We've got a rental firm that leases robots to hotels, and they want a delivery robot that takes meals, post and towels to guests' rooms by itself, all day, lifts included. Their units get knocked by luggage trolleys, leaned on and swapped between hotels, so plan for 2,000 a year and for repairs on site: one technician with hand tools should change a battery, a circuit board or a damaged outer cover in half an hour. It should carry two orders a trip, up to 15 kg each, and each guest may only get at their own. Each order has to fit a box 150 x 180 mm and 180 mm high.

It shares lifts with guests, so it must turn round inside a 550 mm circle, stay under 1.1 m tall and weigh less than 60 kg empty. Top speed is 1.2 m/s, stopping within 1 m, with six hours of running per charge. Expect carpet and tile, ramps up to 8 degrees, 10 mm door sills, 30 mm lift gaps and the odd spilled soup. Whatever shuts an order in may press a guest's hand with no more than 30 N, and staff must be able to push a dead robot aside. The firm already has charging docks: two sprung bars, 100 mm wide, centred 51 and 108 mm above the floor, giving 6 A.

Building one should cost us under 2,800 euros. We're a normal robot maker: our own assembly hall, machine shop and printers, plus the usual suppliers for forgings, rubber, welded and formed sheet, mouldings, extrusions, castings, springs and electronics. Tell me early if any of this doesn't work out.

---

**1. Turn the brief into forces**

I allow 50 kg for the robot, so it weighs 80 kg loaded, or 785 N. An 8 degree ramp asks 785 × sin 8° = 109 N, plus about 16 N of rolling drag. For margin I size torque and wheel travel at 10 degrees, which asks 152 N. On top of a sill the two drive wheels may carry everything, 392 N each.

**2. Turn inside a lift**

Two driven wheels stand on the centre line of a round base, with castors ahead and behind. The robot then turns in a circle of 476 mm. With the driven axle 130 mm further back, the front would sweep 2 × (238 + 130) = 736 mm, which is too much.

The bays are stacked. Side by side, two 210 x 272 mm liners measure 500 mm across their corners before doors, shell and bumper are added.

**3. Keep the drive wheels pressed down**

The front castors touch the floor 127 mm ahead of the axle, the rear ones 156 mm behind. At the foot of a 10 degree ramp, rigid drive wheels would hang 127 × 156 / 283 × tan 10° = 12 mm in the air. Each wheel unit therefore slides vertically, 14 mm down and 15 mm up.

- A swing arm is the alternative. With an 80 mm arm, 6.5 N m of drive torque would add or remove 81 N of wheel load.
- The spring is compressed 35 mm at 2.7 N/mm, which gives 94 N. With 34 N of wheel unit, each wheel presses with 128 N. About half the empty weight stays on the castors.
- Foam buffers take over after 0.5 mm of rise.
- Each aluminium slider runs on two 12 mm hardened guides with four ball bushes. At 392 N the overhang gives 392 × 58 / (2 × 34) = 334 N on a bush. Rated drive adds 81 × 161 / (2 × 34) = 192 N at right angles and 81 × 58 / (2 × 80) = 29 N in line, about 410 N together: the bush's whole rating.

**4. Drive without a gearbox**

Between the sliders 198 mm are free and the battery takes 130, so 34 mm a side remain: too little for an inboard gearmotor. I use hub motors in 160 mm wheels.

- Torque at 10 degrees: 152 / 2 × 0.08 = 6.1 N m a wheel; 6.5 is rated.
- Speed: 1.2 m/s is 143 rpm.
- Grip at 8 degrees: 125 N on 256 N of wheel load needs a friction of 0.49.
- Axle: 392 N at 43 mm plus a 274 N side slide at 80 mm makes 39 N m at the slider. On 377 mm³ that is 103 MPa in C45, before the notches at the flats and the circlip groove; fatigue there has still to be worked out.

**5. Put the weight at the bottom**

The chassis is one 15 mm S235 plate: 0.108 m² × 15 mm × 7,850 kg/m³ = 12.7 kg, 80 mm above the floor. A 4 mm plate would save 9.3 kg but raise the empty centre of mass by about 40 mm, from an estimated 270. The cost aim decides against a welded frame with separate ballast: a flat laser-cut plate is structure, ballast and tapped mounting face in one.

**6. Two orders, two locks**

Each bay has an ABS liner with a sill across its mouth, which keeps spills off the door drive, and a loose PP tray. A hinged door would sweep about 200 mm into the corridor. A curved leaf turns inside the shell instead, hung from the deck above and guided below by an acetal track.

A worm gearmotor drives it through 18 and 72 teeth, so it opens 85 degrees at 45 degrees a second. Speeding up the 0.5 kg door asks about 0.1 N m and 1.8 is rated; the rest is for friction. The 3.6 N m peak at 169 mm radius presses with 21 N. The worm locks the door without power.

**7. Let the front meet things safely**

- The ABS skirt is the bumper. It floats on rubber mounts, works three switches, one of them at the rear, and stops after about 3 mm on ears of the base plate.
- The docks fix the contacts at 51 and 108 mm, in the bumper's path. Their carrier therefore floats separately and has its own switch.
- The skirt's edge is 23 mm up. At 110 mm ahead of the castors' contact, a 10 degree ramp has risen 19 mm.
- A fixed wheel 4 mm above the floor meets a sill first and splits the step.

**8. See luggage and stairs**

A scanner on the head would miss low bags. It sits in a slit between base and body, which three hollow posts bridge. Rangers look down through the same slit. Stopping takes 1.2² / (2 × 1.2) = 0.6 m. Tilted 22 degrees down, they would find a stair 0.7 m ahead of the castors and leave 0.08 s to react; at 17 degrees the middle two find it 0.92 m ahead and leave (0.92 − 0.6) / 1.2 = 0.27 s.

**9. Make knocks cheap to repair**

The covers carry no cargo. Steel decks and 20 mm aluminium uprights do, so a cracked shell comes off and leaves the frame standing; the light ring needs the body lifted. The base cover splits into front and rear halves, and both come off with the body in place, the rear one first, since the front one's screws are driven from behind.

**10. Power, leads and stopping**

The battery holds 25.2 V × 26 Ah = 655 Wh, which is 7.3 hours at 90 W. The stop button makes the controller brake under power; a timer then opens the contactor after 1.6 s. A switch behind a hatch opens two phases of each motor so that staff can push the robot.

Each wheel's cable leaves through its hollow axle, with a loop for the suspension. Body leads pass through the slit posts and end in plugs.

**Making**

- Moulded: ABS for skirt, covers, shells, hood, doors and liners; PC for head band, window, dome and light ring. At 2,000 a year the tools should pay, which quotes must show, and bosses and screw wells come with the shot. Vacuum-formed covers would need these added.
- Laser cut, and bent where needed: base plate, decks, brackets.
- Die cast A380 with turned seats: wheel drums and motor covers.
- Milled, turned or sawn: sliders, axles, guides, posts, uprights.
- Bought: motor kits, bearings, castors, battery, controller, computers, sensors, door motors, switches.

**Assembly and service**

1. Build the wheel units and clamp their axles in the sliders.
2. Fit castors, posts and guides to the base plate, then the wheel units, springs and upper blocks.
3. Add battery, controller, brackets and computer; close with the top deck.
4. Fit skirt, light ring, slit posts and floor deck.
5. Build each bay upward: track, liner, then the deck above with its door.
6. Add head and body shells, then the two upright boards and the base covers.

For service the battery slides out to the front, once both base covers, the charging block and the battery stop are off. The boards face outward behind the rear cover. The lower door's board stands in front of the upper liner, behind the front body shell; under the upper bay, it could only be reached once that bay is out.

**Check**

- Turning circle 476 mm of 550, height 1,000 mm of 1,100: met.
- Mass about 50 kg of 60: met by estimate, to be weighed.
- Two orders of 150 x 180 x 180 mm: met; the tray floor is 170 x 206 mm and about 205 mm stay clear above its rim at the door. For 15 kg each, bending and creep of the liner floors must be calculated.
- Only one's own order: each bay has its own liner, door and worm drive, but how guests prove which is theirs isn't designed yet and must be agreed with the firm.
- Spilled soup: the sill holds back about 10 mm on 0.05 m² of floor, or half a litre on the level. Climbing 8 degrees, door side low, it holds at most 12.6² / (2 × tan 9°) × 204 mm³ = 0.1 litre, so it must be higher; to be tested.
- 1.2 m/s: not shown: 100 W at 6.5 N m is 147 rpm against the 143 needed, and a draining battery slows the motors. Their speed at its lowest voltage is to be worked out and tested. Stopping in 0.6 m of 1 m on the level: met by calculation, to be tested.
- Six hours: 7.3 by calculation, at an average of 90 W; to be tested. Aged to 80% of its capacity, the pack gives 5.8, so it must be larger. On a new pack of this size, holding the new brakes open and carrying ballast may add no more than 655 / 6 − 90 = 19 W.
- 8 degree ramps: climbing met by calculation on dry floors; the friction of 0.49 is to be tested on damp tile. Downhill, hard braking unloads the rear castors, and stopping in 1 m from full speed would need 167 N of about 180 N of grip, which is too close. The hotel's map therefore marks the ramps: the robot slows to 0.6 m/s before it descends one, and brakes there at 0.4 m/s². That needs 80 × 0.4 + 109 = 141 N and takes 0.6² / (2 × 0.4) = 0.45 m: to be tested.
- 10 mm sill: missed from standstill with full load. It asks an estimated 180 N against 162 N rated, and a friction of about 0.7. It needs a rolling start, so a robot stopped at a sill backs off at 0.1 m/s and takes a run: to be tested, also from astride the sill. Switches in front alone would not feel a guest who follows the robot, so the skirt has one at the rear too.
- 30 mm lift gap: a 65 mm castor dips 3.7 mm, but turned along the gap its 22 mm tread drops in, so the robot must cross straight; to be tested.
- Carpet: its drag must be measured; on an 8 degree ramp the rated torque leaves 162 − 109 = 53 N for it.
- Calling lifts: open. The router has 4G and Wi-Fi, but the firm must say which hotels' lifts can be called that way.
- Door force: the motor's 21 N is under 30, but the momentum of rotor and leaf comes on top; the new clutch can cap the motor's and the rotor's share, but only a low closing speed limits the leaf's, to be tested. Dock contacts: width and heights met, with 100 mm strips at 51 and 108 mm. The lower one lies 3.5 mm further back, so the firm must give its bars' spring travel; 6 A is to be tested.
- Being leaned on: missed when empty. The centre of mass lies about 133 mm inside the line from a drive wheel to a front castor, so 490 × 133 / 887 = 73 N at the shoulder can tip it. Wheels and castors must stand wider, with low ballast and stronger motors and springs. The full 550 mm, 37 mm more all round, and 60 kg give at most 589 × (133 + 37) / 887 = 113 N; how hard guests lean must be measured, and the firm told if it is more.
- Trolley knocks: the covers' strength and tipping under a blow are to be calculated, then tested.
- Pushing a dead robot: to be tested.
- Half-hour repairs: missed for the skirt and the light ring, to be timed for the rest. The skirt is unscrewed from below, so the robot has to be raised or laid down first, and the light ring lies under the body. Both must split into halves that unscrew and come off from the side.
- Cost: not costed; parts, tools and labour must be priced against the 2,800 euros. The flat plate, sawn profiles and bought castors serve it.

Weak spots: there is no parking brake, so a dead robot creeps on a ramp; each drive wheel needs a spring-applied one that staff can release by hand. The doors have no hand release, and a hand caught in a power cut could not reach one inside the bay. Each drive needs a clutch that lets the leaf be pushed back with under 30 N, and a latch that locks it once shut. The bumper's 3 mm cannot absorb a full-speed hit, so the sensors slow the robot first. The computer reports to the control board only while scanner, depth camera and the head's ultrasonic pair deliver; after 0.2 s without that report, or without an answer from a ranger or one of the base's ultrasonic pairs, the board stops the drives. On top of a sill, peak drive torque or a sideways drag overloads the ball bushes of a loaded robot; they must be larger, the more so with ballast.

**It still tips, creeps and traps**

The wider stance, larger ball bushes, wheel brakes, door clutches and latches, higher bay sills, larger battery, and the split skirt and light ring have still to be worked out. None of them is in the model below, and its release waits for them.

design.py (build123d, millimetres) builds the pieces and their assembly, and ends with product, the parts list, where each made piece names the folder of its shop programs. Its other words: bodies: what moves as one, the first standing still; joins: how the copies of a body hold; joints: a tree, each at 0 in the pose drawn; holds_by: the pair that keeps a setting, or hand, or load; stops: copies that meet at the end of a range; couples: gears, screws, belts and cables; rolls: how it runs on the floor; springs: their two ends; cables: drawn only; order: each copy with the way it comes from, and how far; show: about six seconds of the product at work; along: threaded on before the wire is fixed; yearly: how many are made in a year; spec: the ratings, loads, sizes and flows of such a product; drives: what moves each axis; tools: tool points with their payload. Part 1 of 5:

FILE: design.py
"""Hotel delivery robot: a round differential-drive base under a waisted body with two cargo bays. The front looks toward -Y."""

import functools
import math

from build123d import *


# Skin. A profile lists (radius, height) or (radius, height, corner radius).
BODY_WALL, WALL, HEAD_WALL, THIN_WALL = 4, 3.5, 3, 2.5  # body, base, head and small mouldings
SEAM = 0.6  # gap between two covers
CREASE_R, ROOT_R, THIN_ROOT_R, RIB_ROOT_R = 2, 1.5, 1.2, 0.8  # inside corners of mouldings: behind a crease of the skin, between walls, between thin walls, and at ribs and bosses
BUMPER_SEAM, CARRIER_GAP = 1.2, 1.5  # the skirt is the bumper: it floats under the base covers and round the contact carrier
LAP, LAP_H = 1.5, 3  # tongue behind a seam
CUP_WALL = 2.2  # round the screw wells of the rear covers
BASE_R, BASE_SEAM_Z, SKIRT_Z, SKIRT_OPEN_R = 233, 117, 23, 207
SKIRT_R, SKIRT_LEAD, BUMPER_STROKE = BASE_R + 1, 3, 3  # the skirt stands proud of the base covers, and its front half further forward, so that it is met first
SKIRT_PROFILE = [(SKIRT_R - 8, SKIRT_Z, 12), (SKIRT_R - 1.2, 72, 500), (SKIRT_R + 0.3, 130)]
RIM_R, RIM_Z = 196, 244
RIM_LAND_Z, COLLAR_LAND_Z = RIM_Z - 0.2, 908  # the base's rim and the body's collar end in a narrow land, on which their moulds part
TOP_DECK_Z, TOP_DECK_T, TOP_DECK_R = 228, 4, 198  # upper face
BASE_PROFILE = [(BASE_R + 0.2, 105), (232.4, 160, 700), (228, 205, 300), (221.5, 238, 6), (RIM_R - 17, RIM_Z + 4)]
RELIEF_W, RELIEF_Z, RELIEF_ANGLE = 64, 27, 35
LIP_GAP_W, LIP_GAP_R = 52, 221.5  # behind each relief the skirt's lip is cut back to a blunt edge
TOWER_R, TOWER_ANGLES, MOUNT_D, MOUNT_H = 199, (30, 150, 210, 330), 10, 15  # the skirt's towers, and the rubber mounts that they hang on
BASE_FRONT_TAB, BASE_REAR_TAB, BASE_TAB_H, BASE_SCREW_Z = (190, -86), (50, 194), 26, 211  # x and y of the top deck's tabs for the base shells
LEDGE_X, LEDGE_Y = 60, -178  # the front cover's ledges, which lie on the top deck
SONAR_D, SONAR_PITCH, SONAR_R, SONAR_Z, SONAR_TILT, SONAR_ANGLES = 16, 22, 225, 221, 10, (-31, 0, 31)
HATCH_W, HATCH_H, HATCH_Z, HATCH_ANGLE = 128, 71, 164.5, -45
HATCH_MAGNET_X, PANEL_Y = 42, -200
CARRIER_W, CARRIER_H, CARRIER_Z = 130, 80, 79.5
CARRIER_BOSS_X, CARRIER_BOSS_Y, CARRIER_BOSS_ZS, CARRIER_RIB_X = 58, -208, (62, 100), 44
STRIP_L, STRIP_H, STRIP_T, STRIP_R = 100, 13, 12, 235
STRIP_BACKS = [(-226, 108), (-222.5, 51)]  # y of the flat back, and height, of each charging contact
STRIP_SCREW_X, STRIP_THREAD = 16, 7.5
STRIP_CHAMFER = THIN_ROOT_R  # a strip's back clears the round corners of its seat
SLEEVE_D, SLEEVE_L, TERMINAL_T, SPRING_WASHER_H = 7, 3, 0.8, 0.5  # a charging lead is clamped to its strip through metal only
DOCK_EYE_D, DOCK_EYE_Z = 5, 126
VENT_W, VENT_H, VENT_PITCH, VENTS, VENT_Z = 4, 44, 10, 10, 152  # behind the fan
RING_IN_R, RING_TOP_Z = 106, 248
RING_SCREW_R, RING_SCREW_ANGLES = 145, (0, 60, 120, 180)  # under the hem
LIDAR_D, LIDAR_Y, LIDAR_BASE_H, LIDAR_H = 76, -156, 21, 41
HEM_R, HEM_Z, HEM_LOW_Z, HEM_OPEN_R, SHOULDER_R, SHOULDER_Z, COLLAR_R = 212.5, 280, 271.5, 198, 184, 887, 167
BODY_PROFILE = [(184, 260), (HEM_R, HEM_Z, 5), (169, 610, 2700), (SHOULDER_R, SHOULDER_Z, 4), (156, 923)]
NOTCH_ROWS = {-122: [(0, 827.5, 167), (49, 819, 13), (49, 965, 33), (190, 847), (190, 1000)],  # by y: the right half of the U in (x, z, corner radius)
              -182: [(0, 775, 167), (106, 738, 34), (106, 856.5, 3), (190, 804), (190, 1000)]}
BAND_Z, BAND_TOP_Z, APRON_Z, APRON_W = 898, 928, 768, 184
APRON_FLARE = 8  # the fascia's edges lean behind the shell, where its mould shuts
BAND_PROFILE = [(166.5, 755), (164.8, 914.5, 10), (149, BAND_TOP_Z, 4)]
WINDOW_W, WINDOW_H, WINDOW_Z = 116, 44, 884
HEAD_SONAR_Y, HEAD_SONAR_Z, MIC_D, MIC_Z = -165.5, 844, 4, 825
LAMP_D, LAMP_PITCH, LAMPS, LAMP_Z = 3, 20, 7, 916  # the lamps stand in clearance holes, ISO 273 medium
DOME_R, DOME_Y, DOME_Z, DOME_FOOT_Z, DOME_WALL, DOME_GAP = 48, -108, 952, 919, 2, 0.4
HOOD_R, HOOD_TOP_Y, HOOD_TOP_Z, HOOD_SLOPE = 147, 16, 966.5, 8  # the top falls toward the rear
HOOD_LAND = 0.8  # the hood's rim is blunt
HOOD_ROWS = [(0, BAND_TOP_Z + HOOD_LAND, 0, HOOD_R, HOOD_R, 2), (7, 947.5, 4, 119, 118, 2.6), (HOOD_TOP_Y, HOOD_TOP_Z, HOOD_SLOPE, 97, 97, 5)]  # y, z, tilt, half width, half depth, fullness
HOOD_TOP = Location((0, HOOD_TOP_Y, HOOD_TOP_Z), (-HOOD_SLOPE, 0, 0))
SCREEN_W, SCREEN_L, SCREEN_Y, GLASS_W, GLASS_L = 165, 100, -10, 178, 114  # 7 inch module and its cover glass, on the hood's top
STOP_AT, POWER_AT, SPEAKER_AT, BUTTON_HOLE = (0, 70), (48, 66), (-48, 66), 16.2  # on the hood's top
HOOD_RIB_X, HOOD_RIB_Y, HOOD_RIB_Z = 20, 60, 940  # to each side of the stop button
DOME_SCREWS, DOME_PILOT = [(-72, -96), (72, -96)], 14
HOOD_SCREWS, HOOD_PILOT = [(-64, -60), (64, -60), (-80, 80), (80, 80)], 12.5  # in wells, from above
BAND_LEGS, BAND_OPENING = [(-130, -46), (130, -46), (-124, 60), (124, 60)], (136, 140, 40)  # the opening's width, length and y: a hand reaches the plugs through it
CLEAR = {3: 3.4, 4: 4.5, 5: 5.5, 6: 6.6, 8: 9}  # clearance holes by screw
LEAD_IN = 0.5  # chamfer at the mouth of a seat
EDGE_BREAK = 0.3  # the base plate's cut edges are broken by this much
CLINCH = {3: (4.2, 6.3, 1.5), 4: (5.4, 7.9, 2), 5: (6.4, 8.7, 2), 6: (8.7, 11, 4)}  # self-clinching nuts by thread: hole, across, high
PILOT, PILOT_DRAFT = 3.4, 0.6  # for 4.2 thread-forming screws

# Chassis
PLATE_Z, PLATE_T, PLATE_R = 80, 15, 208  # underside; the plate is the chassis, and keeps the centre of mass low
PLATE_TOP = PLATE_Z + PLATE_T
TOWER_Z = PLATE_Z - MOUNT_H
EAR_R, EAR_W, FRONT_EARS, REAR_EARS = 226, 24, (-148, -114, -66, -32), (55, 125)  # the plate's ears end the skirt's stroke
SHEET, DECK_T = 2, 3  # brackets and decks; each is bent at a radius of its thickness
POST_D, POST_L, THREAD_DEPTH, ROD_CHAMFER = 16, TOP_DECK_Z - TOP_DECK_T - PLATE_TOP, 15, 0.8
POSTS = [(x, y) for y in (70, -70) for x in (-128, 128)]  # the front stays open for the battery
CASTORS, CASTOR_SWING = [(side * x, y) for x, y in ((76, -149), (94, 134)) for side in (-1, 1)], 57  # as far out as they can swing; the front pair stands well ahead, for braking
SILL_WHEEL_Y, SILL_WHEEL_D, SILL_WHEEL_H = -168, 63, 76  # a fixed castor that runs clear of the floor: it meets a sill first, bridges a lift's gap and catches a forward tip
BATTERY_W, BATTERY_L, BATTERY_H, BATTERY_Y, OUTLET_X, OUTLET_H = 130, 170, 100, -55, 38, 76  # it slides out to the front
BATTERY_STOP_Y, BATTERY_STOP_W, BATTERY_STOP_H, BATTERY_STOP_FOOT_X = BATTERY_Y - BATTERY_L / 2 - 0.5, 70, 30, 25
GUARD_W, GUARD_H, GUARD_LEG_L, GUARD_LEG_Y, GUARD_FOOT = 136, 108, 90, -80, 22
GUARD_SCREWS = [(x, GUARD_LEG_Y + y) for x in (-81, 81) for y in (-35, 35)]
CONTROLLER_Y, CONTROLLER_HOLES, TERMINAL_H = 95, (138, 70), 15
CONTACTOR_AT, CONTACTOR_EARS = (132, -120), 48
SHELF_W, SHELF_YS, SHELF_NOTCH, SHELF_RISE = 120, (34, 155), (28, 9), 35  # it leaves the controller's sockets open from above
SHELF_Z = PLATE_TOP + SHELF_RISE
SHELF_POSTS = [(-50, 40), (50, 40), (-40, 148.5), (40, 148.5)]
COMPUTER_Y, COMPUTER_HOLES = 94, 75  # VESA 75
BOARD_W, BOARD_L, BOARD_T, BOARD_INSET, BOARD_RISE = 110, 96, 1.6, 4, 8
BOARD_R, BOARD_ANGLE, BOARD_Z = 158, 36, 166  # power and control board stand upright behind the base's rear cover, with their plugs, fuses and screws outward
WHEEL_PLUG_D, WHEEL_PLUG_L, WHEEL_PLUG_R, WHEEL_PLUG_Z = 18, 50, 20, 131  # each wheel's cable ends in a plug, which is clipped to a rear post
COUPLER_L, COUPLER_H, COUPLER_Y = 34, 16, 174  # the body's network lead ends here, under the top deck
FAN_Y, FAN_Z, FAN_GUARD_T = 182, 149, 1.5
SWITCH_AT, SOCKET_AT, RELEASE_AT = (-28, 180), (-28, 149), (10, HATCH_Z)  # on the service panel
FOOT_L, FOOT_HOLE = 24, 15  # a bracket's foot, and its screws from the upright face
PANEL_FOOT_X, FAN_FOOT_X, BOARD_FOOT_X = 44, 22, 22
CONTACT_MOUNTS, CONTACT_MOUNT_D = [(x, y) for y in (-180, -146) for x in (-76, 76)], 15  # the contacts float on rubber, as the middle of the bumper
CONTACT_BRACKET_W, CONTACT_WING_W, CONTACT_LOW_Z, CONTACT_TOP_Z = 128, 16, 43, PLATE_TOP + MOUNT_H + SHEET
CLIFFS, CLIFF_EARS = [(53, -188), (0, 178)], 30  # they look straight down, a last guard at creeping speed
BUMPER_SEATS, BUMPER_EARS, PLUNGER_L = [(198, -140), (198, -40), (196, 75)], 34, 32.5  # radius and angle; the plungers end just behind the skirt, which stands less far out at the rear
CONTACT_SWITCH_Y = BATTERY_STOP_Y - SHEET - 0.1 - PLUNGER_L  # a fourth hangs under the contact bracket, and its plunger ends at the battery stop
PLATE_PORT_Y, PLATE_PORT_D = 38, 12  # for the leads from under the plate
LIDAR_HOLES, LIDAR_PLUG_Y = 40, 24
LED_R, LED_HOLE_R = 160, 140

# Hub motor, along its own axis: z points outward from the middle of the stator
HUB_X, WHEEL_D, TYRE_W = 168, 160, 40
STATOR_D, STACK, SLOTS, MAGNETS, STATOR_BORE, STATOR_HUB = 105, 26, 27, 30, 19, (-4, 10)
DRUM_BORE, DRUM_R, DRUM_TIP_R, DRUM_FLANGE_R, DRUM_FACE_Z, DRUM_FLANGE_T, DRUM_END_Z, DRUM_WALL = 118, 63.5, 62.7, 72, -22, 6, 26, 4
MAGNET_RING_L, COVER_T, COVER_SCREW_R, COVER_SCREWS = 30, 4, 67, 6
OUTER_BEARING, OUTER_BEARING_Z, FLOAT_SEAT_D = (15, 32, 9, 20.4), 12, 14.98  # 6002: bore, outside, width, inner ring; it floats on the axle, against a wave washer
INNER_BEARING, INNER_BEARING_Z = (17, 35, 10, 22.8), -27  # 6003; a circlip holds each of its rings against a shoulder, so that it locates the wheel both ways
SEAL_Z = -36
AXLE_FLATS, AXLE_BORE, AXLE_COLLAR, PORT_D = 14, 9, 22, 7
AXLE_SHOULDER_Z, AXLE_FLAT_L, AXLE_END_Z, AXLE_PORT_Z = -39, 30.2, -73, -9  # the slider lies between the ends of the flats
KEY_Z, KEY_DEPTH = 3.5, 3.5  # DIN 6885
READER_R, READER_HOLES, ENCODER_SEAT_D, ENCODER_Z = 22, 20, 36, 10  # the encoder ring is centred in the mouth of the drum's boss

# Suspension
SLIDER_T, SLIDER_W, SLIDER_Z, SLIDER_H, LUG_W = 30, 110, 112, 64, 42
GROOVE_W, GROOVE_Z, CLAMP_GAP = 17.1, (WHEEL_D + AXLE_FLATS) / 2, 0.3  # the axle's seat in the lug
CLAMP_Z, CLAMP_T, CLAMP_W, CLAMP_SCREW_Y, CLAMP_THREAD = GROOVE_Z - AXLE_FLATS, 8, 44, 14.5, 20  # the clamp's upper face bears on the lower flat
LUG_Z = CLAMP_Z + CLAMP_GAP
SLIDER_X = HUB_X + AXLE_SHOULDER_Z - SLIDER_T / 2
GUIDE_D, GUIDE_Y, BUSH_D, BUSH_L = 12, 40, 21, 30  # LM12UU ball bushes
PILOT_HOLE, PILOT_D, GUIDE_PILOT_L, GUIDE_RELIEF = 9, 8.97, PLATE_T - 1, (8.6, 1)  # guides and door pivots stand in reamed H7 holes
WASHER_BORE, WASHER_D, WASHER_T = 6.4, 17, 3  # DIN 7349, thick enough to bridge those holes
BLOCK_H, BLOCK_BORE, BLOCK_SOCKET, BLOCK_CBORE, BLOCK_SCREW_Y = 18, 12.05, 6, (11, 6.5), 22
BLOCK_Z = TOP_DECK_Z - TOP_DECK_T - BLOCK_H
GUIDE_L = BLOCK_Z + BLOCK_SOCKET - PLATE_TOP
DROOP, BUMP, BUFFER_D, BUFFER_BORE = 14, 15, 26, 11.6  # the wheels follow the foot and the crest of a 10 degree ramp
SPRING_D, SPRING_WIRE, SPRING_COILS, SPRING_FREE = 25, 2.5, 13, 109  # one a wheel, 94 N as fitted; half of the empty weight stays on the castors
SPRING_SEAT_D, SPRING_POCKET, SPRING_SOCKET = 26, 41, 3  # in the slider and in the upper block
SPRING_Z = SLIDER_Z + SLIDER_H - SPRING_POCKET
SPRING_L = BLOCK_Z + SPRING_SOCKET - SPRING_Z
STOP_WASHER_L = SLIDER_Z - DROOP - PLATE_TOP
STOP_SLEEVE_L = BLOCK_Z - SLIDER_Z - SLIDER_H - 0.5  # cellular polyurethane, 28 N/mm a wheel: a wheel that climbs, or that the body leans on, takes load from the castors

# Body frame
FLOOR_Z, BAY_PITCH = 277, 294  # upper face of the floor deck; deck to deck
DECK_ZS = [FLOOR_Z + k * BAY_PITCH for k in range(3)]
FLOOR_R, DECK_R, DECK_FRONT_R = 196, 175, 156
NECK_D, NECK_WALL, NECK_R, NECK_ANGLES, NECK_BOLT = 56, 3, 76, (90, 210, 330), 20.5  # posts across the slit
NECK_L = FLOOR_Z - DECK_T - TOP_DECK_Z
UPRIGHT, UPRIGHT_L, UPRIGHT_BORE, SLOT_W, SLOT_LIP = 20, 2 * BAY_PITCH - DECK_T, 4.2, 6.2, 1.8  # 20 series profile
UPRIGHTS = [(-50, -120), (50, -120), (-128, 20), (128, 20)]
PIN_D, PIN_L = 4, 30  # the middle deck lies on a cross pin in each upright
CORNER_L, CORNER_T, CORNER_HOLE = 28, 3, 18
GROMMET_HOLE, GROMMET_BORE, GROMMET_OD, GROMMET_BARB = 20, 17.5, 23, 0.45
RISERS = [(-78, -121), (78, -121)]
TAB_W, TAB_END, SHELL_SLOT = 20, 9, 3  # tabs for the shells; the upper row of screws lies in slots, for shrinkage and heat
FRONT_TABS, REAR_TABS = {0: (150, -118, 26), 2: (150, -72, 18)}, {0: (90, 160, 18), 2: (90, 135, 18)}  # by deck: x and y of the outer face, and the screw's height
RANGERS = [(58, -158, 0), (99, -136, 36)]  # x, y and aim, on each side; they look down through the slit, and the middle two find a stair 0.92 m before the castors
RANGER_W, RANGER_H, RANGER_HOLES, RANGER_TILT, SENSOR_PORT_D = 26, 8, 18, 17, 8
HEAD_COMPUTER_AT, HEAD_COMPUTER_EARS, HEAD_UNIT_H, JACK_H = (14, 92), 94, 22, 6
ROUTER_AT, ROUTER_EARS, STOP_PLUG_AT = (-66, 4), 94, (22, 20)  # the antennas stand in the plastic head
DEPTH_CAMERA_Y, DEPTH_CAMERA_TILT, DEPTH_CAMERA_DROP, DEPTH_CAMERA_HOLES = -134.5, 30, 14.5, 45  # it looks down, and sees the floor from 0.45 m ahead of the skirt
DEPTH_CAMERA = Location((0, DEPTH_CAMERA_Y, DOME_FOOT_Z), (DEPTH_CAMERA_TILT, 0, 0)) * Pos(0, 0, -DEPTH_CAMERA_DROP)
BAFFLE_W, BAFFLE_L, DOME_CAMERA_HOLES = 120, 27.5, 26

# A bay; heights are from its deck, angles from +X
LINER_W, LINER_H, LINER_Z, LINER_BACK_Y, LINER_MOUTH_R, LINER_CORNER, LINER_WALL, LINER_DRAFT = 210, 226, 32, -110, 162, 14, 3, 1
LINER_SCREW_ZS, SUPPORTS, SUPPORT_D, SUPPORT_THREAD = (70, 220), [(-68, 8), (68, 8)], 30, 8
SILL_Z = 43  # a sill across the liner's mouth keeps half a litre in the bay
TRAY_W, TRAY_L, TRAY_H, TRAY_Y = 174, 210, 14, 8
OPENING_W, OPENING_H, OPENING_Z, REVEAL_R, REVEAL_FLARE, REVEAL_WALL = 204, 220, 144, 171, 3, 2
DOOR_R, DOOR_T, DOOR_SPAN, DOOR_Z, DOOR_H, DOOR_TRAVEL = 169, 3, 86, 5, 281, 85
TRACK_WALL, TRACK_H, TRACK_PLAY = 2.4, 12, 1.2
TRACK_SCREWS = [(167.5, 141), (155, 38), (155, -2), (167.5, -46)]  # radius and angle
ARM_Z, ARM_RIM, ARM_SPOKE_W, ARM_TAB_R, ARM_TAB_ANGLES, ARM_TAB_H, ARM_HOLE_Z = 267, (146, 163), 34, 165.5, (66, 90, 114), 18, 12
MODULE, GEAR_TEETH, PINION_TEETH, FACE, BACKLASH, MESH_Z = 1.5, 72, 18, 8, 0.24, 276.5
PINION_Y = -MODULE * (GEAR_TEETH + PINION_TEETH) / 2
PINION_Z, PINION_FACE, PINION_H, PINION_HUB_D, SET_SCREW_Z, SET_SCREW_L = MESH_Z - 0.5, FACE + 1, 14.5, 16, 11.75, 5
DOOR_BEARING, DOOR_BEARING_ZS = (10, 19, 5, 12.9), (271, 283)  # 6800
HUB_TOP_Z = DOOR_BEARING_ZS[1] + DOOR_BEARING[2]
GEAR_H, GEAR_TEETH_Z, GEAR_SCREW_R, GEAR_SCREWS = HUB_TOP_Z - ARM_Z - SHEET, MESH_Z - ARM_Z - SHEET, 20, 4
PIVOT_HEAD_D, PIVOT_HEAD_H, PIVOT_THREAD = 12.8, 3, 12
PIVOT_L = BAY_PITCH - DECK_T - DOOR_BEARING_ZS[0] - 0.4  # shoulder and pilot end short of the deck's faces, so that the screw clamps the inner rings
LIMIT_R, LIMIT_HOLES, LIMIT_LEAD = 89, 24, 9  # the spoke's edge comes under a switch two degrees before the stop
LIMIT_ANGLES = ARM_TAB_ANGLES[-1] + LIMIT_LEAD, ARM_TAB_ANGLES[-1] - DOOR_TRAVEL - LIMIT_LEAD
DOOR_BOARD_W, DOOR_BOARD_L, DOOR_BOARDS_AT = 72, 44, [(0, -145), (66, -70)]  # the lower door's board stands in front of the upper liner, within reach behind the front shell

# Plugs on the boards and on the units in the head, from the middle of each
POWER_PLUGS = {"battery": (-47, -22), "dock": (-47, 0), "charger": (-47, 17), "main switch": (-20, -14), "head": (-47, 33), "router": (-37, 33), "fan": (-27, 33), "computer": (-29, 42),
               "stop": (2, -26), "contactor": (15, -26), "control": (37, -22)}
CONTROL_PLUGS = {"dock eye": (-42, 34), "contacts": (-32, 34), "sonar": (-21, 34), "rangers": (-9, 34), "front cliff": (11, 34), "bumper": (23, 34), "rear cliff": (35, 34), "light": (43.5, 34),
                 "lower door": (-24, -40), "upper door": (0, -40), "drives": (24, -40), "computer": (48, 16), "supply": (48, -14)}
DOOR_PLUGS = {"loom": (0, -16), "motor": (-30, 0), "shut": (-6, 16), "open": (14, 16)}
HEAD_PLUGS = {name: (15 * k - 30, y) for y, row in ((-28, ("network", "supply", "depth camera", "dome camera", "sonar")), (-10, ("speaker", "lamps", "microphone", "screen", "power button")))
              for k, name in enumerate(row)}
ROUTER_PLUGS = {"supply": (16, -24), "computer": (16, 0), "network": (16, 24)}

# Swivel castor, from its data sheet
CASTOR_D = 65  # wheel diameter
CASTOR_W = 22  # tread width
CASTOR_H = 80  # total height, floor to plate top
CASTOR_PL = 60  # plate length
CASTOR_PW = 60  # plate width
CASTOR_PT = 2  # plate thickness
CASTOR_HX = 48  # bolt holes apart, along the plate's length
CASTOR_HY = 48  # bolt holes apart, along its width
CASTOR_HOLE = 6.2  # bolt hole
CASTOR_OFF = 22  # axle behind the swivel axis
CASTOR_HUB = 27  # hub length, between the fork's legs
CASTOR_AXLE = 6  # axle bolt
CASTOR_T = 2  # fork sheet thickness
CASTOR_RACE = 40  # diameter of the swivel bearing
CASTOR_RH = 8  # height of the swivel bearing

# Shaft seal, from its data sheet
SEAL_D = 17  # shaft diameter
SEAL_OD = 30  # outer diameter, of the housing's bore
SEAL_W = 7  # width

# Circlips
CLIP_T, CLIP_B, CLIP_LUG, CLIP_WIDE, CLIP_GAP, CLIP_HOLE = 1, 2.3, 3.8, 3.4, 3.3, 1.7  # DIN 471 17 x 1: thickness, width, lugs, their gap and their holes
CLIP_GROOVE, CLIP_GROOVE_W = 16.2, 1.1
BORE_CLIP_T, BORE_CLIP_B, BORE_CLIP_LUG, BORE_CLIP_GAP, BORE_CLIP_HOLE = 1.5, 3.4, 5.4, 6.8, 2.5  # DIN 472 35 x 1.5
BORE_CLIP_GROOVE, BORE_CLIP_GROOVE_W = 37, 1.6

# Wave washer, from its data sheet
WAVE_OD = 18.6  # outer diameter
WAVE_ID = 15.3  # inner diameter
WAVE_T = 0.25  # sheet thickness
WAVE_HIGH = 1  # working height; it is 1.9 high when free

# Parallel key, DIN 6885, from its data sheet
KEY_B = 6  # width
KEY_H = 6  # height
KEY_L = 14  # length over the round ends
KEY_CHAMFER = 0.3  # chamfer of the long edges

# Worm gear motor, from its data sheet
WORM_BOX_L = 46  # gearbox length
WORM_BOX_W = 32  # gearbox width
WORM_BOX_H = 25  # gearbox height
WORM_END = 14.5  # from the shaft to the gearbox's far end
WORM_MOTOR = 24.4  # motor diameter
WORM_MOTOR_L = 31  # motor length
WORM_SHAFT = 6  # output shaft's diameter
WORM_OUT = 14  # shaft beyond the mounting face
WORM_FLAT = 5.5  # shaft across its flat
WORM_FLAT_L = 11  # length of the flat
WORM_BOSS = 10  # diameter of the bush round the shaft, h9; it centres the gearbox in a reamed hole
WORM_BOSS_H = 0.8  # height of that bush
WORM_HX = 33  # fixing holes, along the gearbox
WORM_HY = 18  # fixing holes, across
WORM_SCREW = 3  # fixing thread, metric coarse
WORM_DEEP = 5  # depth of the thread

# Stop button, from its data sheet
STOP_D = 16  # threaded body in the hole
STOP_COLLAR = 20  # collar diameter
STOP_COLLAR_H = 5  # collar height
STOP_HEAD = 30  # mushroom head diameter
STOP_HEAD_H = 14  # head height
STOP_RISE = 27  # head's top above the panel, without a key
STOP_TRAVEL = 4  # travel to the latch
STOP_PANEL = 2  # panel thickness that it is drawn for
STOP_MAX_PANEL = 3.5  # thickest panel
STOP_NUT = 20  # fixing ring diameter
STOP_NUT_H = 4  # fixing ring height
STOP_DEEP = 28  # depth behind the panel's front, without solder tabs
STOP_BLOCK_W = 8.8  # width of one contact block
STOP_BLOCK_L = 17.8  # length of the contact blocks
STOP_BLOCKS = 2  # contact blocks side by side
STOP_TERM_W = 2.8  # solder tab's width (0: screw terminals)
STOP_TERM_T = 0.5  # solder tab's thickness
STOP_TERM_L = 6  # solder tab's length

# Power button, from its data sheet
PUSH_BARREL = 16  # barrel thread, major diameter
PUSH_HEAD = 18  # head diameter
PUSH_HEAD_H = 2  # head height
PUSH_BUTTON = 12  # button diameter
PUSH_RAISE = 0.3  # how far the button stands above the head
PUSH_TRAVEL = 2.5  # button travel
PUSH_THREAD_L = 15  # threaded length behind the panel's front
PUSH_DEPTH = 26  # depth behind the panel's front, without the tabs
PUSH_TABS = [[-4.0, 0], [0, 0], [4.0, 0]]  # tabs' places, x and y
PUSH_TAB_L = 7  # tab length
PUSH_NUT = 18  # nut across flats
PUSH_PANEL = 2  # panel thickness for which the nut is drawn

# Fan, from its data sheet
FAN_S = 60  # side of the square frame
FAN_T = 15  # depth of the frame
FAN_P = 50  # pitch of the four screw holes
FAN_HOLE = 4.3  # screw hole
FAN_FL = 7.5  # thickness of each of the two flanges
FAN_BORE = 57  # air duct's inner diameter
FAN_HUB = 29  # rotor hub's diameter
FAN_BLADES = 7  # blades
FAN_ARMS = 3  # struts that hold the motor
FAN_ARM = 2.4  # depth of the struts
FAN_WIRE = 1.2  # lead's outer diameter

# Charge socket, from its data sheet
SOCKET_PIN = 2.45  # centre pin
SOCKET_MOUTH = 6.3  # opening for the plug
SOCKET_FLANGE = 13.8  # flange diameter
SOCKET_FLANGE_H = 2  # flange height
SOCKET_NECK = 12  # major diameter of the neck's thread
SOCKET_FLATS = 11  # across the neck's two flats
SOCKET_LEN = 14  # neck length behind the panel's front
SOCKET_DEEP = 10  # depth that the plug enters
SOCKET_PANEL = 2  # panel thickness as drawn
SOCKET_NUT = 14  # nut, across flats
SOCKET_NUT_H = 4.3  # nut height
SOCKET_TAGS = [[0, 0], [0, -4], [0, 4]]  # solder tags, as [x, y]: centre pin, sleeve, switch
SOCKET_TAG = [2.2, 0.4, 4.5]  # tag: width, thickness, length

# Release switch, from its data sheet
RELEASE_W = 48  # front plate, square
RELEASE_PLATE = 5  # front plate thickness
RELEASE_HOLES = 36  # fixing holes apart, both ways
RELEASE_CENTRE = 10  # panel hole for the shaft
RELEASE_BODY = 43  # switch body, square
RELEASE_BASE = 18  # depth of the indexing part behind the panel
RELEASE_STAGE = 9.6  # depth of one contact stage
RELEASE_STAGES = 2  # stages, two contacts each
RELEASE_GRIP = 34  # knob's grip length
RELEASE_KNOB_D = 29  # knob's disc
RELEASE_KNOB_H = 20  # knob height above the plate
RELEASE_TURN = 60  # from "drive" to "push"
RELEASE_DEEP = SHEET + RELEASE_BASE + RELEASE_STAGES * RELEASE_STAGE

# Speaker, from its data sheet
SPEAKER_D = 40  # outside diameter
SPEAKER_H = 5.5  # depth over all
SPEAKER_RIM = 2.6  # width of the gasket on the rim
SPEAKER_RIM_H = 0.7  # gasket thickness
SPEAKER_TRAY = 3  # basket depth, rim to floor
SPEAKER_FLOOR = 32.6  # diameter of the basket's floor
SPEAKER_CUP = 17  # magnet cup diameter
SPEAKER_VENT = 3.5  # vents in the floor

LOW = (Align.CENTER, Align.CENTER, Align.MIN)
HIGH = (Align.CENTER, Align.CENTER, Align.MAX)
UP, DOWN, FRONT, REAR = (0, 0, 1), (0, 0, -1), (0, -1, 0), (0, 1, 0)


# ---------------------------------------------------------------- shapes that the pieces share

def polar(r, angle):
    return r * math.cos(math.radians(angle)), r * math.sin(math.radians(angle))


def ring_of(r, count, start=0):
    return [polar(r, start + k * 360 / count) for k in range(count)]


def grid(w, l, at=(0, 0)):
    return [(at[0] + x * w / 2, at[1] + y * l / 2) for x in (-1, 1) for y in (-1, 1)]


def facing(point, way):
    """A place whose z points along way."""
    return Location(Plane(origin=point, z_dir=way))


def outline(points, plane=Plane.XY):
    """A closed sketch through (u, v) or (u, v, corner radius)."""
    with BuildSketch(plane) as sketch:
        Polygon(*[p[:2] for p in points][::1 if sum(a[0] * b[1] - a[1] * b[0] for a, b in zip(points, [*points[1:], points[0]])) > 0 else -1], align=None)
        for u, v, radius in [p for p in points if len(p) > 2]:
            fillet(sketch.vertices().sort_by_distance((u, v, 0))[0], radius)
    return sketch.sketch


def section(points):
    """A half section in (radius, z), to revolve about Z."""
    return outline(points, Plane.XZ)


def spun(profile, inset=0):
    """The solid inside a skin profile, or the room so far inside it."""
    points = [(0, profile[0][1]), *profile, (0, profile[-1][1])]
    moved = []
    for before, (r, z, *corner), after in zip(points, points[1:], points[2:]):
        a, b = (Vector(r, z) - Vector(before[:2])).normalized(), (Vector(after[:2]) - Vector(r, z)).normalized()
        at = Vector(r, z) + Vector(-a.Y - b.Y, a.X + b.X) * inset / (1 + a.dot(b))
        moved.append((at.X, at.Y, *[max(radius - math.copysign(inset, a.cross(b).Z), CREASE_R) for radius in corner]))
    with BuildPart() as solid:
        revolve(section([(0, moved[0][1]), *moved, (0, moved[-1][1])]), Axis.Z)
    return solid.part


def sector(r0, r1, start, end):
    """A sketch of part of a ring."""
    middle = (start + end) / 2
    with BuildSketch() as sketch:
        with BuildLine():
            ThreePointArc(polar(r1, start), polar(r1, middle), polar(r1, end))
            Line(polar(r1, end), polar(r0, end))
            ThreePointArc(polar(r0, end), polar(r0, middle), polar(r0, start))
            Line(polar(r0, start), polar(r1, start))
        make_face()
    return sketch.sketch


def front_prism(w, h, z, corner, near=100, far=280, x=0):
    """A rounded rectangle that runs through the front of the skin, from -near to -far in y."""
    with BuildPart() as prism:
        with BuildSketch(Plane.XZ.offset(near)):
            with Locations((x, z)):
                RectangleRounded(w, h, corner)
        extrude(amount=far - near)
    return prism.part


def pilot_hole(depth):
    """The cored hole of a screw boss, from z = 0 up."""
    with BuildPart() as core:
        Cone(PILOT / 2, PILOT / 2 - depth * math.tan(math.radians(PILOT_DRAFT)), depth, align=LOW)
    return core.part


def screw_bosses(screws, profile, wall):
    """Bosses from a front shell's wall back to the frame's tabs."""
    with BuildPart() as bosses:
        with Locations([facing(at, FRONT) for at in screws]):
            Cone(4.2, 4.62, 45, align=LOW)
            add(pilot_hole(45), mode=Mode.SUBTRACT)
        add(spun(profile, wall / 2), mode=Mode.INTERSECT)
    return bosses.part


def boss_moats(screws, profile):
    """They thin the wall round each boss, against sink marks."""
    with BuildPart() as moats:
        with Locations([facing(at, FRONT) for at in screws]):
            Cone(9, 8.2, 50, align=LOW)
        add(spun(profile, THIN_WALL), mode=Mode.INTERSECT)
    return moats.part


def screw_wells(screws, grow=0):
    """The hollows in which a rear shell's screws lie."""
    with BuildPart() as wells:
        with Locations([facing((x, y + 3 - grow, z), REAR) for x, y, z in screws]):
            Cone(5.5 + min(grow, CUP_WALL), 6.8 + min(grow, CUP_WALL), 50, align=LOW)
        fillet(wells.edges().filter_by(GeomType.CIRCLE).group_by(SortBy.RADIUS)[0], THIN_ROOT_R)
    return wells.part


def well_cups(screws, profile, wall):
    with BuildPart() as cups:
        add(screw_wells(screws, 3))
        add(spun(profile, wall / 2), mode=Mode.INTERSECT)
    return cups.part


def front_rebate(profile, wall):
    """Leaves a tongue behind the seam."""
    with BuildPart() as rebate:
        with Locations((0, -SEAM / 2, 500)):
            Box(500, 300, 1000, align=(Align.CENTER, Align.MIN, Align.CENTER))
        add(spun(profile, wall - LAP), mode=Mode.SUBTRACT)
    return rebate.part


def rear_rebate(profile, wall):
    """Takes that tongue."""
    with BuildPart() as rebate:
        add(spun(profile, wall - LAP - 0.25))
        split(bisect_by=Plane.XZ.offset(-LAP_H - SEAM / 2))
    return rebate.part


def flange(width, height, t, foot, corner=3):
    """Sheet bent up at a radius of its thickness: the outer face lies on y = 0, the foot runs toward -Y on z = 0."""
    with BuildPart() as bent:
        extrude(outline([(-foot, 0), (0, 0, 2 * t), (0, height), (-t, height), (-t, t, t), (-foot, t)], Plane.YZ), amount=width / 2, both=True)
        fillet(bent.edges().filter_by(Axis.Y).group_by(Axis.Z)[-1], corner)
    return bent.part


def gear_outline(teeth):
    """Involute teeth at 20 degrees; one is centred on +X."""
    pitch = MODULE * teeth / 2
    base, tip, root = pitch * math.cos(math.radians(20)), pitch + MODULE, pitch - 1.25 * MODULE
    involute = lambda r: math.tan(math.acos(base / r)) - math.acos(base / r)
    half = lambda r: math.degrees((math.pi * MODULE - BACKLASH) / 4 / pitch + involute(pitch) - involute(max(r, base)))
    radii = (max(base, root), pitch, tip)
    with BuildSketch() as sketch:
        with BuildLine():
            for angle in [k * 360 / teeth for k in range(teeth)]:
                for side in (-1, 1):
                    ThreePointArc(*[polar(r, angle + side * half(r)) for r in radii])
                    if base > root:
                        Line(polar(root, angle + side * half(root)), polar(base, angle + side * half(base)))
                Line(polar(tip, angle - half(tip)), polar(tip, angle + half(tip)))
                Line(polar(root, angle + half(root)), polar(root, angle + 360 / teeth - half(root)))
        make_face()
    return sketch.sketch


# ---------------------------------------------------------------- base covers

def skirt_body(inset=0):
    """The solid inside the skirt, or the room so far inside it: two round halves with a short straight between them."""
    with BuildPart() as front:
        add(spun(SKIRT_PROFILE, inset))
        split(bisect_by=Plane.XZ)
    with BuildPart() as body:
        add(spun(SKIRT_PROFILE, inset))
        split(bisect_by=Plane.XZ, keep=Keep.BOTTOM)
        extrude(body.faces().filter_by(Plane.XZ), amount=SKIRT_LEAD)
        with Locations((0, -SKIRT_LEAD)):
            add(front.part)
    return body.part


def skirt_reliefs(grow=0):
    """The shallow reliefs in the skirt's lower edge."""
    half, top = RELIEF_W / 2 + grow, RELIEF_Z + grow
    with BuildPart() as relief:
        extrude(outline([(-half - 6, top - 8), (half + 6, top - 8), (half - 10, top), (10 - half, top)], Plane.XZ.offset(SKIRT_OPEN_R - 5)), amount=35)
    return [Rot(0, 0, turn + side * RELIEF_ANGLE) * relief.part for turn in (0, 180) for side in (-1, 1)]


def lip_gaps():
    """The gaps in the skirt's lip, behind its reliefs."""
    with BuildPart() as gap:
        with BuildSketch(Plane.XY.offset(SKIRT_Z - 1)):
            Circle(LIP_GAP_R)
            with Locations((0, 10 - SKIRT_OPEN_R)):
                Rectangle(LIP_GAP_W, 40, align=(Align.CENTER, Align.MAX), mode=Mode.INTERSECT)
        extrude(amount=10, taper=-2)
    return [Pos(0, y) * Rot(0, 0, turn + side * RELIEF_ANGLE) * gap.part for y, turn in ((-SKIRT_LEAD, 0), (0, 180)) for side in (-1, 1)]


def carrier_notch():
    """The notch in the skirt in which the contact carrier floats."""
    half, low = CARRIER_W / 2 + CARRIER_GAP, CARRIER_Z - CARRIER_H / 2 - CARRIER_GAP
    with BuildPart() as cutter:
        extrude(outline([(-half, low, 4), (half, low, 4), (half + 1, 135), (-half - 1, 135)], Plane.XZ.offset(215)), amount=50, taper=-0.6)
    return cutter.part


def tower_wells(grow=0):
    """The hollows of the skirt's screw towers, open toward the floor."""
    with BuildPart() as well:
        revolve(section([(0, SKIRT_Z - 1), (6.2 + grow, SKIRT_Z - 1), (5 + grow, TOWER_Z - THIN_WALL + grow), (0, TOWER_Z - THIN_WALL + grow)]), Axis.Z)
    return [Pos(*polar(TOWER_R, angle)) * well.part for angle in TOWER_ANGLES]


def make_skirt():
    with BuildPart() as ribs:  # tie the towers to the wall
        with BuildSketch(Plane.XY.offset(SKIRT_Z + 1)):
            for angle in TOWER_ANGLES:
                with Locations(Location(polar(TOWER_R + 20, angle), angle)):
                    Rectangle(26, 2.4)
        extrude(amount=30, taper=0.7)
        add(skirt_body(WALL / 2), mode=Mode.INTERSECT)
    with BuildPart() as skirt:
        add(skirt_body())
        add(skirt_body(WALL), mode=Mode.SUBTRACT)
        split(bisect_by=Plane.XY.offset(BASE_SEAM_Z - BUMPER_SEAM / 2), keep=Keep.BOTTOM)
        Cone(SKIRT_OPEN_R - 1, SKIRT_OPEN_R + 1, 2 * SKIRT_Z + WALL, align=LOW, mode=Mode.SUBTRACT)
        add(skirt_reliefs(), mode=Mode.SUBTRACT)
        add(lip_gaps(), mode=Mode.SUBTRACT)
        with Locations([(x, y, SKIRT_Z - 1) for x, y in CASTORS]):  # room for the castors to swing
            Cone(CASTOR_SWING - 0.5, CASTOR_SWING + 0.5, 12, align=LOW, mode=Mode.SUBTRACT)
        with Locations([(*polar(TOWER_R, angle), SKIRT_Z) for angle in TOWER_ANGLES]):  # screw towers
            Cone(9, 7.8, TOWER_Z - SKIRT_Z, align=LOW)
        add(ribs.part)
        add(tower_wells(), mode=Mode.SUBTRACT)
        with Locations([(*polar(TOWER_R, angle), TOWER_Z) for angle in TOWER_ANGLES]):
            Hole(CLEAR[4] / 2, 5)
        add(carrier_notch(), mode=Mode.SUBTRACT)
    return skirt.part


def sonar_places():
    """The face of each ultrasonic pair in the base; z looks out."""
    return [Rot(0, 0, angle) * Location((0, -SONAR_R, SONAR_Z), (90 - SONAR_TILT, 0, 0)) for angle in SONAR_ANGLES]


def hatch_opening():
    with BuildPart() as cutter:
        with BuildSketch(Plane.XZ.offset(210)):
            with Locations((0, HATCH_Z)):
                RectangleRounded(HATCH_W + 3 * SEAM, HATCH_H + 3 * SEAM, 4.4)
        extrude(amount=26, taper=1)
    return Rot(0, 0, HATCH_ANGLE) * cutter.part


BASE_FRONT_SCREWS, BASE_REAR_SCREWS = [[(side * x, y, BASE_SCREW_Z) for side in (-1, 1)] for x, y in (BASE_FRONT_TAB, BASE_REAR_TAB)]


def base_ring():
    """The base's upper cover. It parts at the sides, so that battery, boards and wheels are reached with the body in place."""
    with BuildPart() as ring:
        add(spun(BASE_PROFILE))
        add(spun(BASE_PROFILE, WALL), mode=Mode.SUBTRACT)
        split(bisect_by=Plane.XY.offset(BASE_SEAM_Z + BUMPER_SEAM / 2))
        split(bisect_by=Plane.XY.offset(RIM_LAND_Z), keep=Keep.BOTTOM)
        with Locations((0, 0, RIM_Z)):
            Cylinder(RIM_R, 20, mode=Mode.SUBTRACT)
    return ring.part


def make_base_front(drilled=True):
    with BuildPart() as ledges:
        with BuildSketch(Plane.XZ.offset(-LEDGE_Y)):
            with Locations((-LEDGE_X, TOP_DECK_Z + 0.1), (LEDGE_X, TOP_DECK_Z + 0.1)):
                Rectangle(1.8, 6, align=(Align.CENTER, Align.MIN))
        extrude(amount=45, taper=-0.5)
        add(spun(BASE_PROFILE, WALL / 2), mode=Mode.INTERSECT)
    with BuildPart() as shell:
        add(base_ring())
        split(bisect_by=Plane.XZ.offset(SEAM / 2 - LAP_H))
        add([front_rebate(BASE_PROFILE, WALL), boss_moats(BASE_FRONT_SCREWS, BASE_PROFILE), hatch_opening()], mode=Mode.SUBTRACT)
        add(screw_bosses(BASE_FRONT_SCREWS, BASE_PROFILE, WALL))
        add(ledges.part)
        add(front_prism(CARRIER_W + 2 * CARRIER_GAP, CARRIER_H + 2 * CARRIER_GAP, CARRIER_Z, 3), mode=Mode.SUBTRACT)  # the contact carrier reaches over the seam
        if drilled:
            with Locations(sonar_places()):
                with GridLocations(SONAR_PITCH, 0, 2, 1):
                    Hole(SONAR_D / 2, 10)
            with Locations(facing((0, -BASE_R, DOCK_EYE_Z), FRONT)):
                Hole(DOCK_EYE_D / 2, 10)
    return shell.part


def make_base_rear():
    with BuildPart() as shell:
        add(base_ring())
        split(bisect_by=Plane.XZ.offset(-SEAM / 2), keep=Keep.BOTTOM)
        add(well_cups(BASE_REAR_SCREWS, BASE_PROFILE, WALL))
        fillet(shell.edges(Select.NEW), RIB_ROOT_R)
        add([rear_rebate(BASE_PROFILE, WALL), screw_wells(BASE_REAR_SCREWS)], mode=Mode.SUBTRACT)
        with Locations([facing(at, REAR) for at in BASE_REAR_SCREWS]):
            Hole(CLEAR[4] / 2, 5)
        with BuildSketch(Plane.XZ.offset(-BASE_R - 1)):  # grille
            with Locations((0, VENT_Z)):
                with GridLocations(VENT_PITCH, 0, VENTS, 1):
                    RectangleRounded(VENT_W, VENT_H, 1.5)
        extrude(amount=15, taper=1, mode=Mode.SUBTRACT)
    return shell.part

def make_hatch():
    with BuildPart() as bosses:  # hollow, for the magnets
        with Locations([facing((x, PANEL_Y - 0.2, HATCH_Z), FRONT) for x in (-HATCH_MAGNET_X, HATCH_MAGNET_X)]):
            Cone(5.1, 5.4, 30, align=LOW)
            Cylinder(4.03, 2.8, align=LOW, mode=Mode.SUBTRACT)
            Cone(3.7, 3.4, 30, align=LOW, mode=Mode.SUBTRACT)
        add(spun(BASE_PROFILE, 1), mode=Mode.INTERSECT)
    with BuildPart() as hatch:
        add(spun(BASE_PROFILE))
        add(front_prism(HATCH_W, HATCH_H, HATCH_Z, 3.5, near=210), mode=Mode.INTERSECT)
        add(spun(BASE_PROFILE, THIN_WALL), mode=Mode.SUBTRACT)
        add(front_prism(4, 12, HATCH_Z, 1.5, x=HATCH_W / 2), mode=Mode.SUBTRACT)  # nail notch
        add(bosses.part)
    return hatch.part


def strip_pockets(grow=0):
    """The seats of the two contact strips, which widen toward the front."""
    with BuildPart() as pockets:
        for y, z in STRIP_BACKS:
            with BuildSketch(Plane.XZ.offset(-y - grow)):
                with Locations((0, z)):
                    seat = Rectangle(STRIP_L + 0.3 + 2 * grow, STRIP_H + 0.3 + 2 * grow)
                if grow:
                    fillet(seat.vertices(), grow)
            extrude(amount=20, taper=-1)
            fillet(pockets.faces(Select.LAST).sort_by(Axis.Y)[-1].edges(), THIN_ROOT_R)
    return pockets.part


CARRIER_SCREWS = [(x, z) for z in CARRIER_BOSS_ZS for x in (-CARRIER_BOSS_X, CARRIER_BOSS_X)]


def make_contact_carrier():
    low, high = CONTACT_LOW_Z + 3, CONTACT_TOP_Z - 3 * SHEET
    with BuildPart() as troughs:
        add(strip_pockets(THIN_WALL))
        add(skirt_body(1), mode=Mode.INTERSECT)
    with BuildPart() as back:
        with Locations([facing((x, CARRIER_BOSS_Y, z), FRONT) for x, z in CARRIER_SCREWS]):
            Cone(4, 4.3, 30, align=LOW)
            add(pilot_hole(30), mode=Mode.SUBTRACT)
        with BuildSketch(Plane.XZ.offset(-CARRIER_BOSS_Y)):  # ribs, which pass a push on either strip straight to the bracket
            with Locations((-CARRIER_RIB_X, (low + high) / 2), (CARRIER_RIB_X, (low + high) / 2)):
                Rectangle(1.4, high - low)
        extrude(amount=30, taper=-0.6)
        add(skirt_body(1), mode=Mode.INTERSECT)
    with BuildPart() as carrier:
        add(skirt_body())
        add(front_prism(CARRIER_W, CARRIER_H, CARRIER_Z, 3.5), mode=Mode.INTERSECT)
        add(skirt_body(THIN_WALL), mode=Mode.SUBTRACT)
        add(troughs.part)
        fillet(carrier.edges(Select.NEW), THIN_ROOT_R)
        add(back.part)
        add(strip_pockets(), mode=Mode.SUBTRACT)
        for x, d in ((-STRIP_SCREW_X, SLEEVE_D + 0.2), (STRIP_SCREW_X, CLEAR[4])):
            with Locations([facing((x, y, z), FRONT) for y, z in STRIP_BACKS]):
                Hole(d / 2, 5)
    return carrier.part


def make_contact_strip():
    with BuildPart() as strip:
        with BuildSketch():
            with Locations((0, STRIP_R - STRIP_T)):
                Circle(STRIP_R)
            Rectangle(STRIP_L, 2 * STRIP_T, align=(Align.CENTER, Align.MAX), mode=Mode.INTERSECT)
        extrude(amount=STRIP_H / 2, both=True)
        chamfer(strip.faces().sort_by(Axis.Y)[-1].edges(), STRIP_CHAMFER)
        with Locations([facing((x, 0, 0), REAR) for x in (-STRIP_SCREW_X, STRIP_SCREW_X)]):  # M4
            Hole(2, STRIP_THREAD)
    return strip.part


RING_SCREWS = [polar(RING_SCREW_R, angle) for angle in RING_SCREW_ANGLES]


def ring_wells(grow=0):
    with BuildPart() as wells:
        with Locations([(x, y, TOP_DECK_Z + THIN_WALL - grow) for x, y in RING_SCREWS]):
            Cone(4.6 + grow, 5.4 + grow, 25, align=LOW)
    return wells.part


def light_ring_body(inset=0):
    """All that lies under the light ring's top and outside its inner wall."""
    with BuildPart() as body:
        revolve(section([(RING_IN_R + inset, TOP_DECK_Z + 0.5 - inset), (RING_IN_R + 0.6 + inset, RING_TOP_Z - inset, 4 - inset), (RIM_R - 1 + inset, RIM_Z - inset),
                         (RIM_R - 1 + inset, TOP_DECK_Z + 0.5 - inset)]), Axis.Z)
    return body.part


def make_light_ring():
    with BuildPart() as cups:  # screw wells
        add(ring_wells(THIN_WALL))
        add(light_ring_body(1), mode=Mode.INTERSECT)
    with BuildPart() as ring:
        add(light_ring_body())
        add(light_ring_body(HEAD_WALL), mode=Mode.SUBTRACT)
        add(cups.part)
        add(ring_wells(), mode=Mode.SUBTRACT)
        with Locations(RING_SCREWS):
            Hole(CLEAR[4] / 2, RIM_Z)
        with BuildSketch(Plane.XY.offset(TOP_DECK_Z)):  # the lidar stands through the ring, and slides out to the front
            with Locations((0, LIDAR_Y)):
                Circle(LIDAR_D / 2 + 1)
                Rectangle(LIDAR_D + 2, 50, align=(Align.CENTER, Align.MAX))
        extrude(amount=30, mode=Mode.SUBTRACT)
    return ring.part


# ---------------------------------------------------------------- body shells

def notch(depth=0):
    """The bevelled U in the front shell. Its flanks lean at 45 degrees, so a shift along Y sinks it by depth."""
    with BuildPart() as cutter:
        loft([outline(right + [(-p[0], *p[1:]) for p in right[:0:-1]], Plane.XZ.offset(-y - depth * math.sqrt(2))) for y, right in NOTCH_ROWS.items()], ruled=True)
        add(front_prism(120, 200, 900, 5, near=-min(NOTCH_ROWS) - 1 - depth * math.sqrt(2), far=220))
    return cutter.part


def bay_openings(grow=0):
    """The two funnels in the rear shell."""
    with BuildPart() as cutter:
        for z in DECK_ZS[:2]:
            with BuildSketch(Plane(origin=(0, 125, z + OPENING_Z), x_dir=(1, 0, 0), z_dir=REAR)):
                RectangleRounded(OPENING_W + 2 * grow, OPENING_H + 2 * grow, LINER_CORNER + grow)
            extrude(amount=100, taper=-REVEAL_FLARE)
    return cutter.part


def shell_screws(tabs):
    """Where a shell meets the outer faces of the decks' tabs."""
    return [(side * x, y, DECK_ZS[deck] - DECK_T + z) for deck, (x, y, z) in tabs.items() for side in (-1, 1)]


def shell_hole(at, slotted):
    """A sketch of the hole for a shell's screw, round or as an upright slot."""
    with BuildSketch(Plane(at, x_dir=UP, z_dir=REAR)) as hole:
        if slotted:
            SlotCenterToCenter(SHELL_SLOT, CLEAR[4])
        else:
            Circle(CLEAR[4] / 2)
    return hole.sketch


def trimmed_ends():
    """The round openings at the hem and the collar."""
    return spun([(HEM_R, 250), (HEM_R, HEM_LOW_Z), (HEM_OPEN_R, HEM_LOW_Z), (HEM_OPEN_R, HEM_Z + 5), (COLLAR_R, HEM_Z + 5), (COLLAR_R, COLLAR_LAND_Z), (SHOULDER_R, COLLAR_LAND_Z), (SHOULDER_R, 940)])


def make_front_shell():
    with BuildPart() as room:
        add(spun(BODY_PROFILE, BODY_WALL))
        add(notch(BODY_WALL), mode=Mode.SUBTRACT)
        fillet(room.edges(Select.NEW).filter_by_position(Axis.Z, HEM_Z, COLLAR_LAND_Z), CREASE_R)
    with BuildPart() as shell:
        add(spun(BODY_PROFILE))
        add(notch(), mode=Mode.SUBTRACT)
        add(room.part, mode=Mode.SUBTRACT)
        add(trimmed_ends(), mode=Mode.SUBTRACT)
        split(bisect_by=Plane.XZ.offset(SEAM / 2 - LAP_H))
        add([front_rebate(BODY_PROFILE, BODY_WALL), boss_moats(shell_screws(FRONT_TABS), BODY_PROFILE)], mode=Mode.SUBTRACT)
        add(screw_bosses(shell_screws(FRONT_TABS), BODY_PROFILE, BODY_WALL))
    return shell.part


def make_rear_shell():
    cups = screw_wells(shell_screws(REAR_TABS), 3)
    with BuildPart() as room:
        add(spun(BODY_PROFILE, BODY_WALL))
        add(bay_openings(REVEAL_WALL), mode=Mode.SUBTRACT)
        fillet(room.edges(Select.NEW), RIB_ROOT_R)
        add(cups, mode=Mode.SUBTRACT)
        fillet(room.edges(Select.NEW), RIB_ROOT_R)
    with BuildPart() as ends:
        add(trimmed_ends())
        add(cups, mode=Mode.SUBTRACT)
    with BuildPart() as shell:
        add(spun(BODY_PROFILE))
        add(room.part, mode=Mode.SUBTRACT)
        add(ends.part, mode=Mode.SUBTRACT)
        split(bisect_by=Plane.XZ.offset(-SEAM / 2), keep=Keep.BOTTOM)
        add([rear_rebate(BODY_PROFILE, BODY_WALL), bay_openings(), screw_wells(shell_screws(REAR_TABS))], mode=Mode.SUBTRACT)
        with Locations((0, 0, FLOOR_Z + 15)):  # the doors pass behind the reveals
            Cylinder(REVEAL_R, 2 * BAY_PITCH - 30, align=LOW, mode=Mode.SUBTRACT)
        for at in shell_screws(REAR_TABS):
            extrude(shell_hole(at, at[2] > DECK_ZS[2]), amount=5, both=True, mode=Mode.SUBTRACT)
    return shell.part


# ---------------------------------------------------------------- head

def dome_body(grow=0, below=0):
    """The dome: half a ball on a slightly tapered drum."""
    r, foot = DOME_R + grow, DOME_FOOT_Z - below
    flare = (DOME_Z - foot) * math.tan(math.radians(1))
    with BuildPart() as body:
        with BuildSketch(Plane.XZ):
            with BuildLine():
                Polyline((0, DOME_Z + r), (0, foot), (r + flare, foot), (r, DOME_Z))
                RadiusArc((r, DOME_Z), (0, DOME_Z + r), -r)
            make_face()
        revolve(axis=Axis.Z)
    return Pos(0, DOME_Y) * Rot(0, 0, 90) * body.part


def make_dome():
    with BuildPart() as dome:
        add(dome_body())
        with BuildSketch(Plane.XY.offset(DOME_FOOT_Z)):  # ears
            with Locations((0, DOME_SCREWS[0][1])):
                SlotCenterToCenter(2 * DOME_SCREWS[1][0], 16)
            with Locations(DOME_SCREWS):
                Circle(CLEAR[4] / 2, mode=Mode.SUBTRACT)
        extrude(amount=THIN_WALL)
        add(dome_body(-DOME_WALL, 1), mode=Mode.SUBTRACT)
    return dome.part


def fascia_openings():
    """Depth camera window, ultrasonic pair, microphone and status lamps."""
    holes = [(x * SONAR_PITCH / 2, HEAD_SONAR_Z, SONAR_D) for x in (-1, 1)] + [(0, MIC_Z, MIC_D)] + [((k - LAMPS // 2) * LAMP_PITCH, LAMP_Z, CLEAR[LAMP_D]) for k in range(LAMPS)]
    with BuildPart() as openings:
        add(front_prism(WINDOW_W, WINDOW_H, WINDOW_Z, 5, near=146, far=220))
        for x, z, d in holes:
            with Locations(facing((x, -math.sqrt(155 ** 2 - x ** 2), z), FRONT)):
                Cylinder(d / 2, 75, align=LOW)
    return openings.part


def top_wells(screws, z, grow=0):
    """The hollows, open to the top, of legs that stand at height z and are screwed down there."""
    with BuildPart() as wells:
        with Locations([(x, y, z + THIN_WALL - grow) for x, y in screws]):
            Cone(4.4 + grow, 5.6 + grow, 70, align=LOW)
    return wells.part


def under_band():
    """The band ends behind the shoulders; only the fascia hangs lower."""
    with BuildPart() as below:
        with Locations((0, 0, BAND_Z)):
            Box(400, 400, 200, align=HIGH)
        extrude(outline([(-APRON_W / 2, APRON_Z, 15), (APRON_W / 2, APRON_Z, 15), (APRON_W / 2 + APRON_FLARE, BAND_Z + 1), (-APRON_W / 2 - APRON_FLARE, BAND_Z + 1)], Plane.XZ), amount=200, mode=Mode.SUBTRACT)
    return below.part


def make_head_band():
    under = BAND_TOP_Z - HEAD_WALL
    with BuildPart() as legs:
        add(top_wells(BAND_LEGS, DECK_ZS[2], THIN_WALL))
        split(bisect_by=Plane.XY.offset(under + 1), keep=Keep.BOTTOM)
    with BuildPart() as band:
        add(spun(BAND_PROFILE))
        add(spun(BAND_PROFILE, HEAD_WALL), mode=Mode.SUBTRACT)
        add(under_band(), mode=Mode.SUBTRACT)
        add(legs.part)
        fillet(band.edges(Select.NEW), ROOT_R)
        add(top_wells(BAND_LEGS, DECK_ZS[2]), mode=Mode.SUBTRACT)
        with Locations([(x, y, DECK_ZS[2]) for x, y in BAND_LEGS]):
            Hole(CLEAR[4] / 2, 5)
        with Locations([(x, y, DOME_FOOT_Z + THIN_WALL) for x, y in DOME_SCREWS]):  # bosses for the dome's ears
            Cone(4.3, 4.5, 4, align=LOW)
            with Locations((0, 0, 4)):
                Cone(4.5, 4.1, DOME_PILOT - 2, align=LOW)
            add(pilot_hole(DOME_PILOT), mode=Mode.SUBTRACT)
        with Locations([facing((x, y, BAND_TOP_Z), DOWN) for x, y in HOOD_SCREWS]):  # bosses for the hood
            Cone(4.5, 4.1, HOOD_PILOT + 2, align=LOW)
            add(pilot_hole(HOOD_PILOT), mode=Mode.SUBTRACT)
        with BuildSketch(Plane.XY.offset(DOME_FOOT_Z)):
            with Locations((0, BAND_OPENING[2])):
                RectangleRounded(*BAND_OPENING[:2], 25)
        extrude(amount=15, mode=Mode.SUBTRACT)
        add([dome_body(DOME_GAP, 5), fascia_openings()], mode=Mode.SUBTRACT)
    return band.part


def make_window():
    with BuildPart() as pane:
        add(spun(BAND_PROFILE, HEAD_WALL))
        add(front_prism(WINDOW_W + 14, WINDOW_H + 6, WINDOW_Z, 6), mode=Mode.INTERSECT)
        add(spun(BAND_PROFILE, HEAD_WALL + 2), mode=Mode.SUBTRACT)
    return pane.part
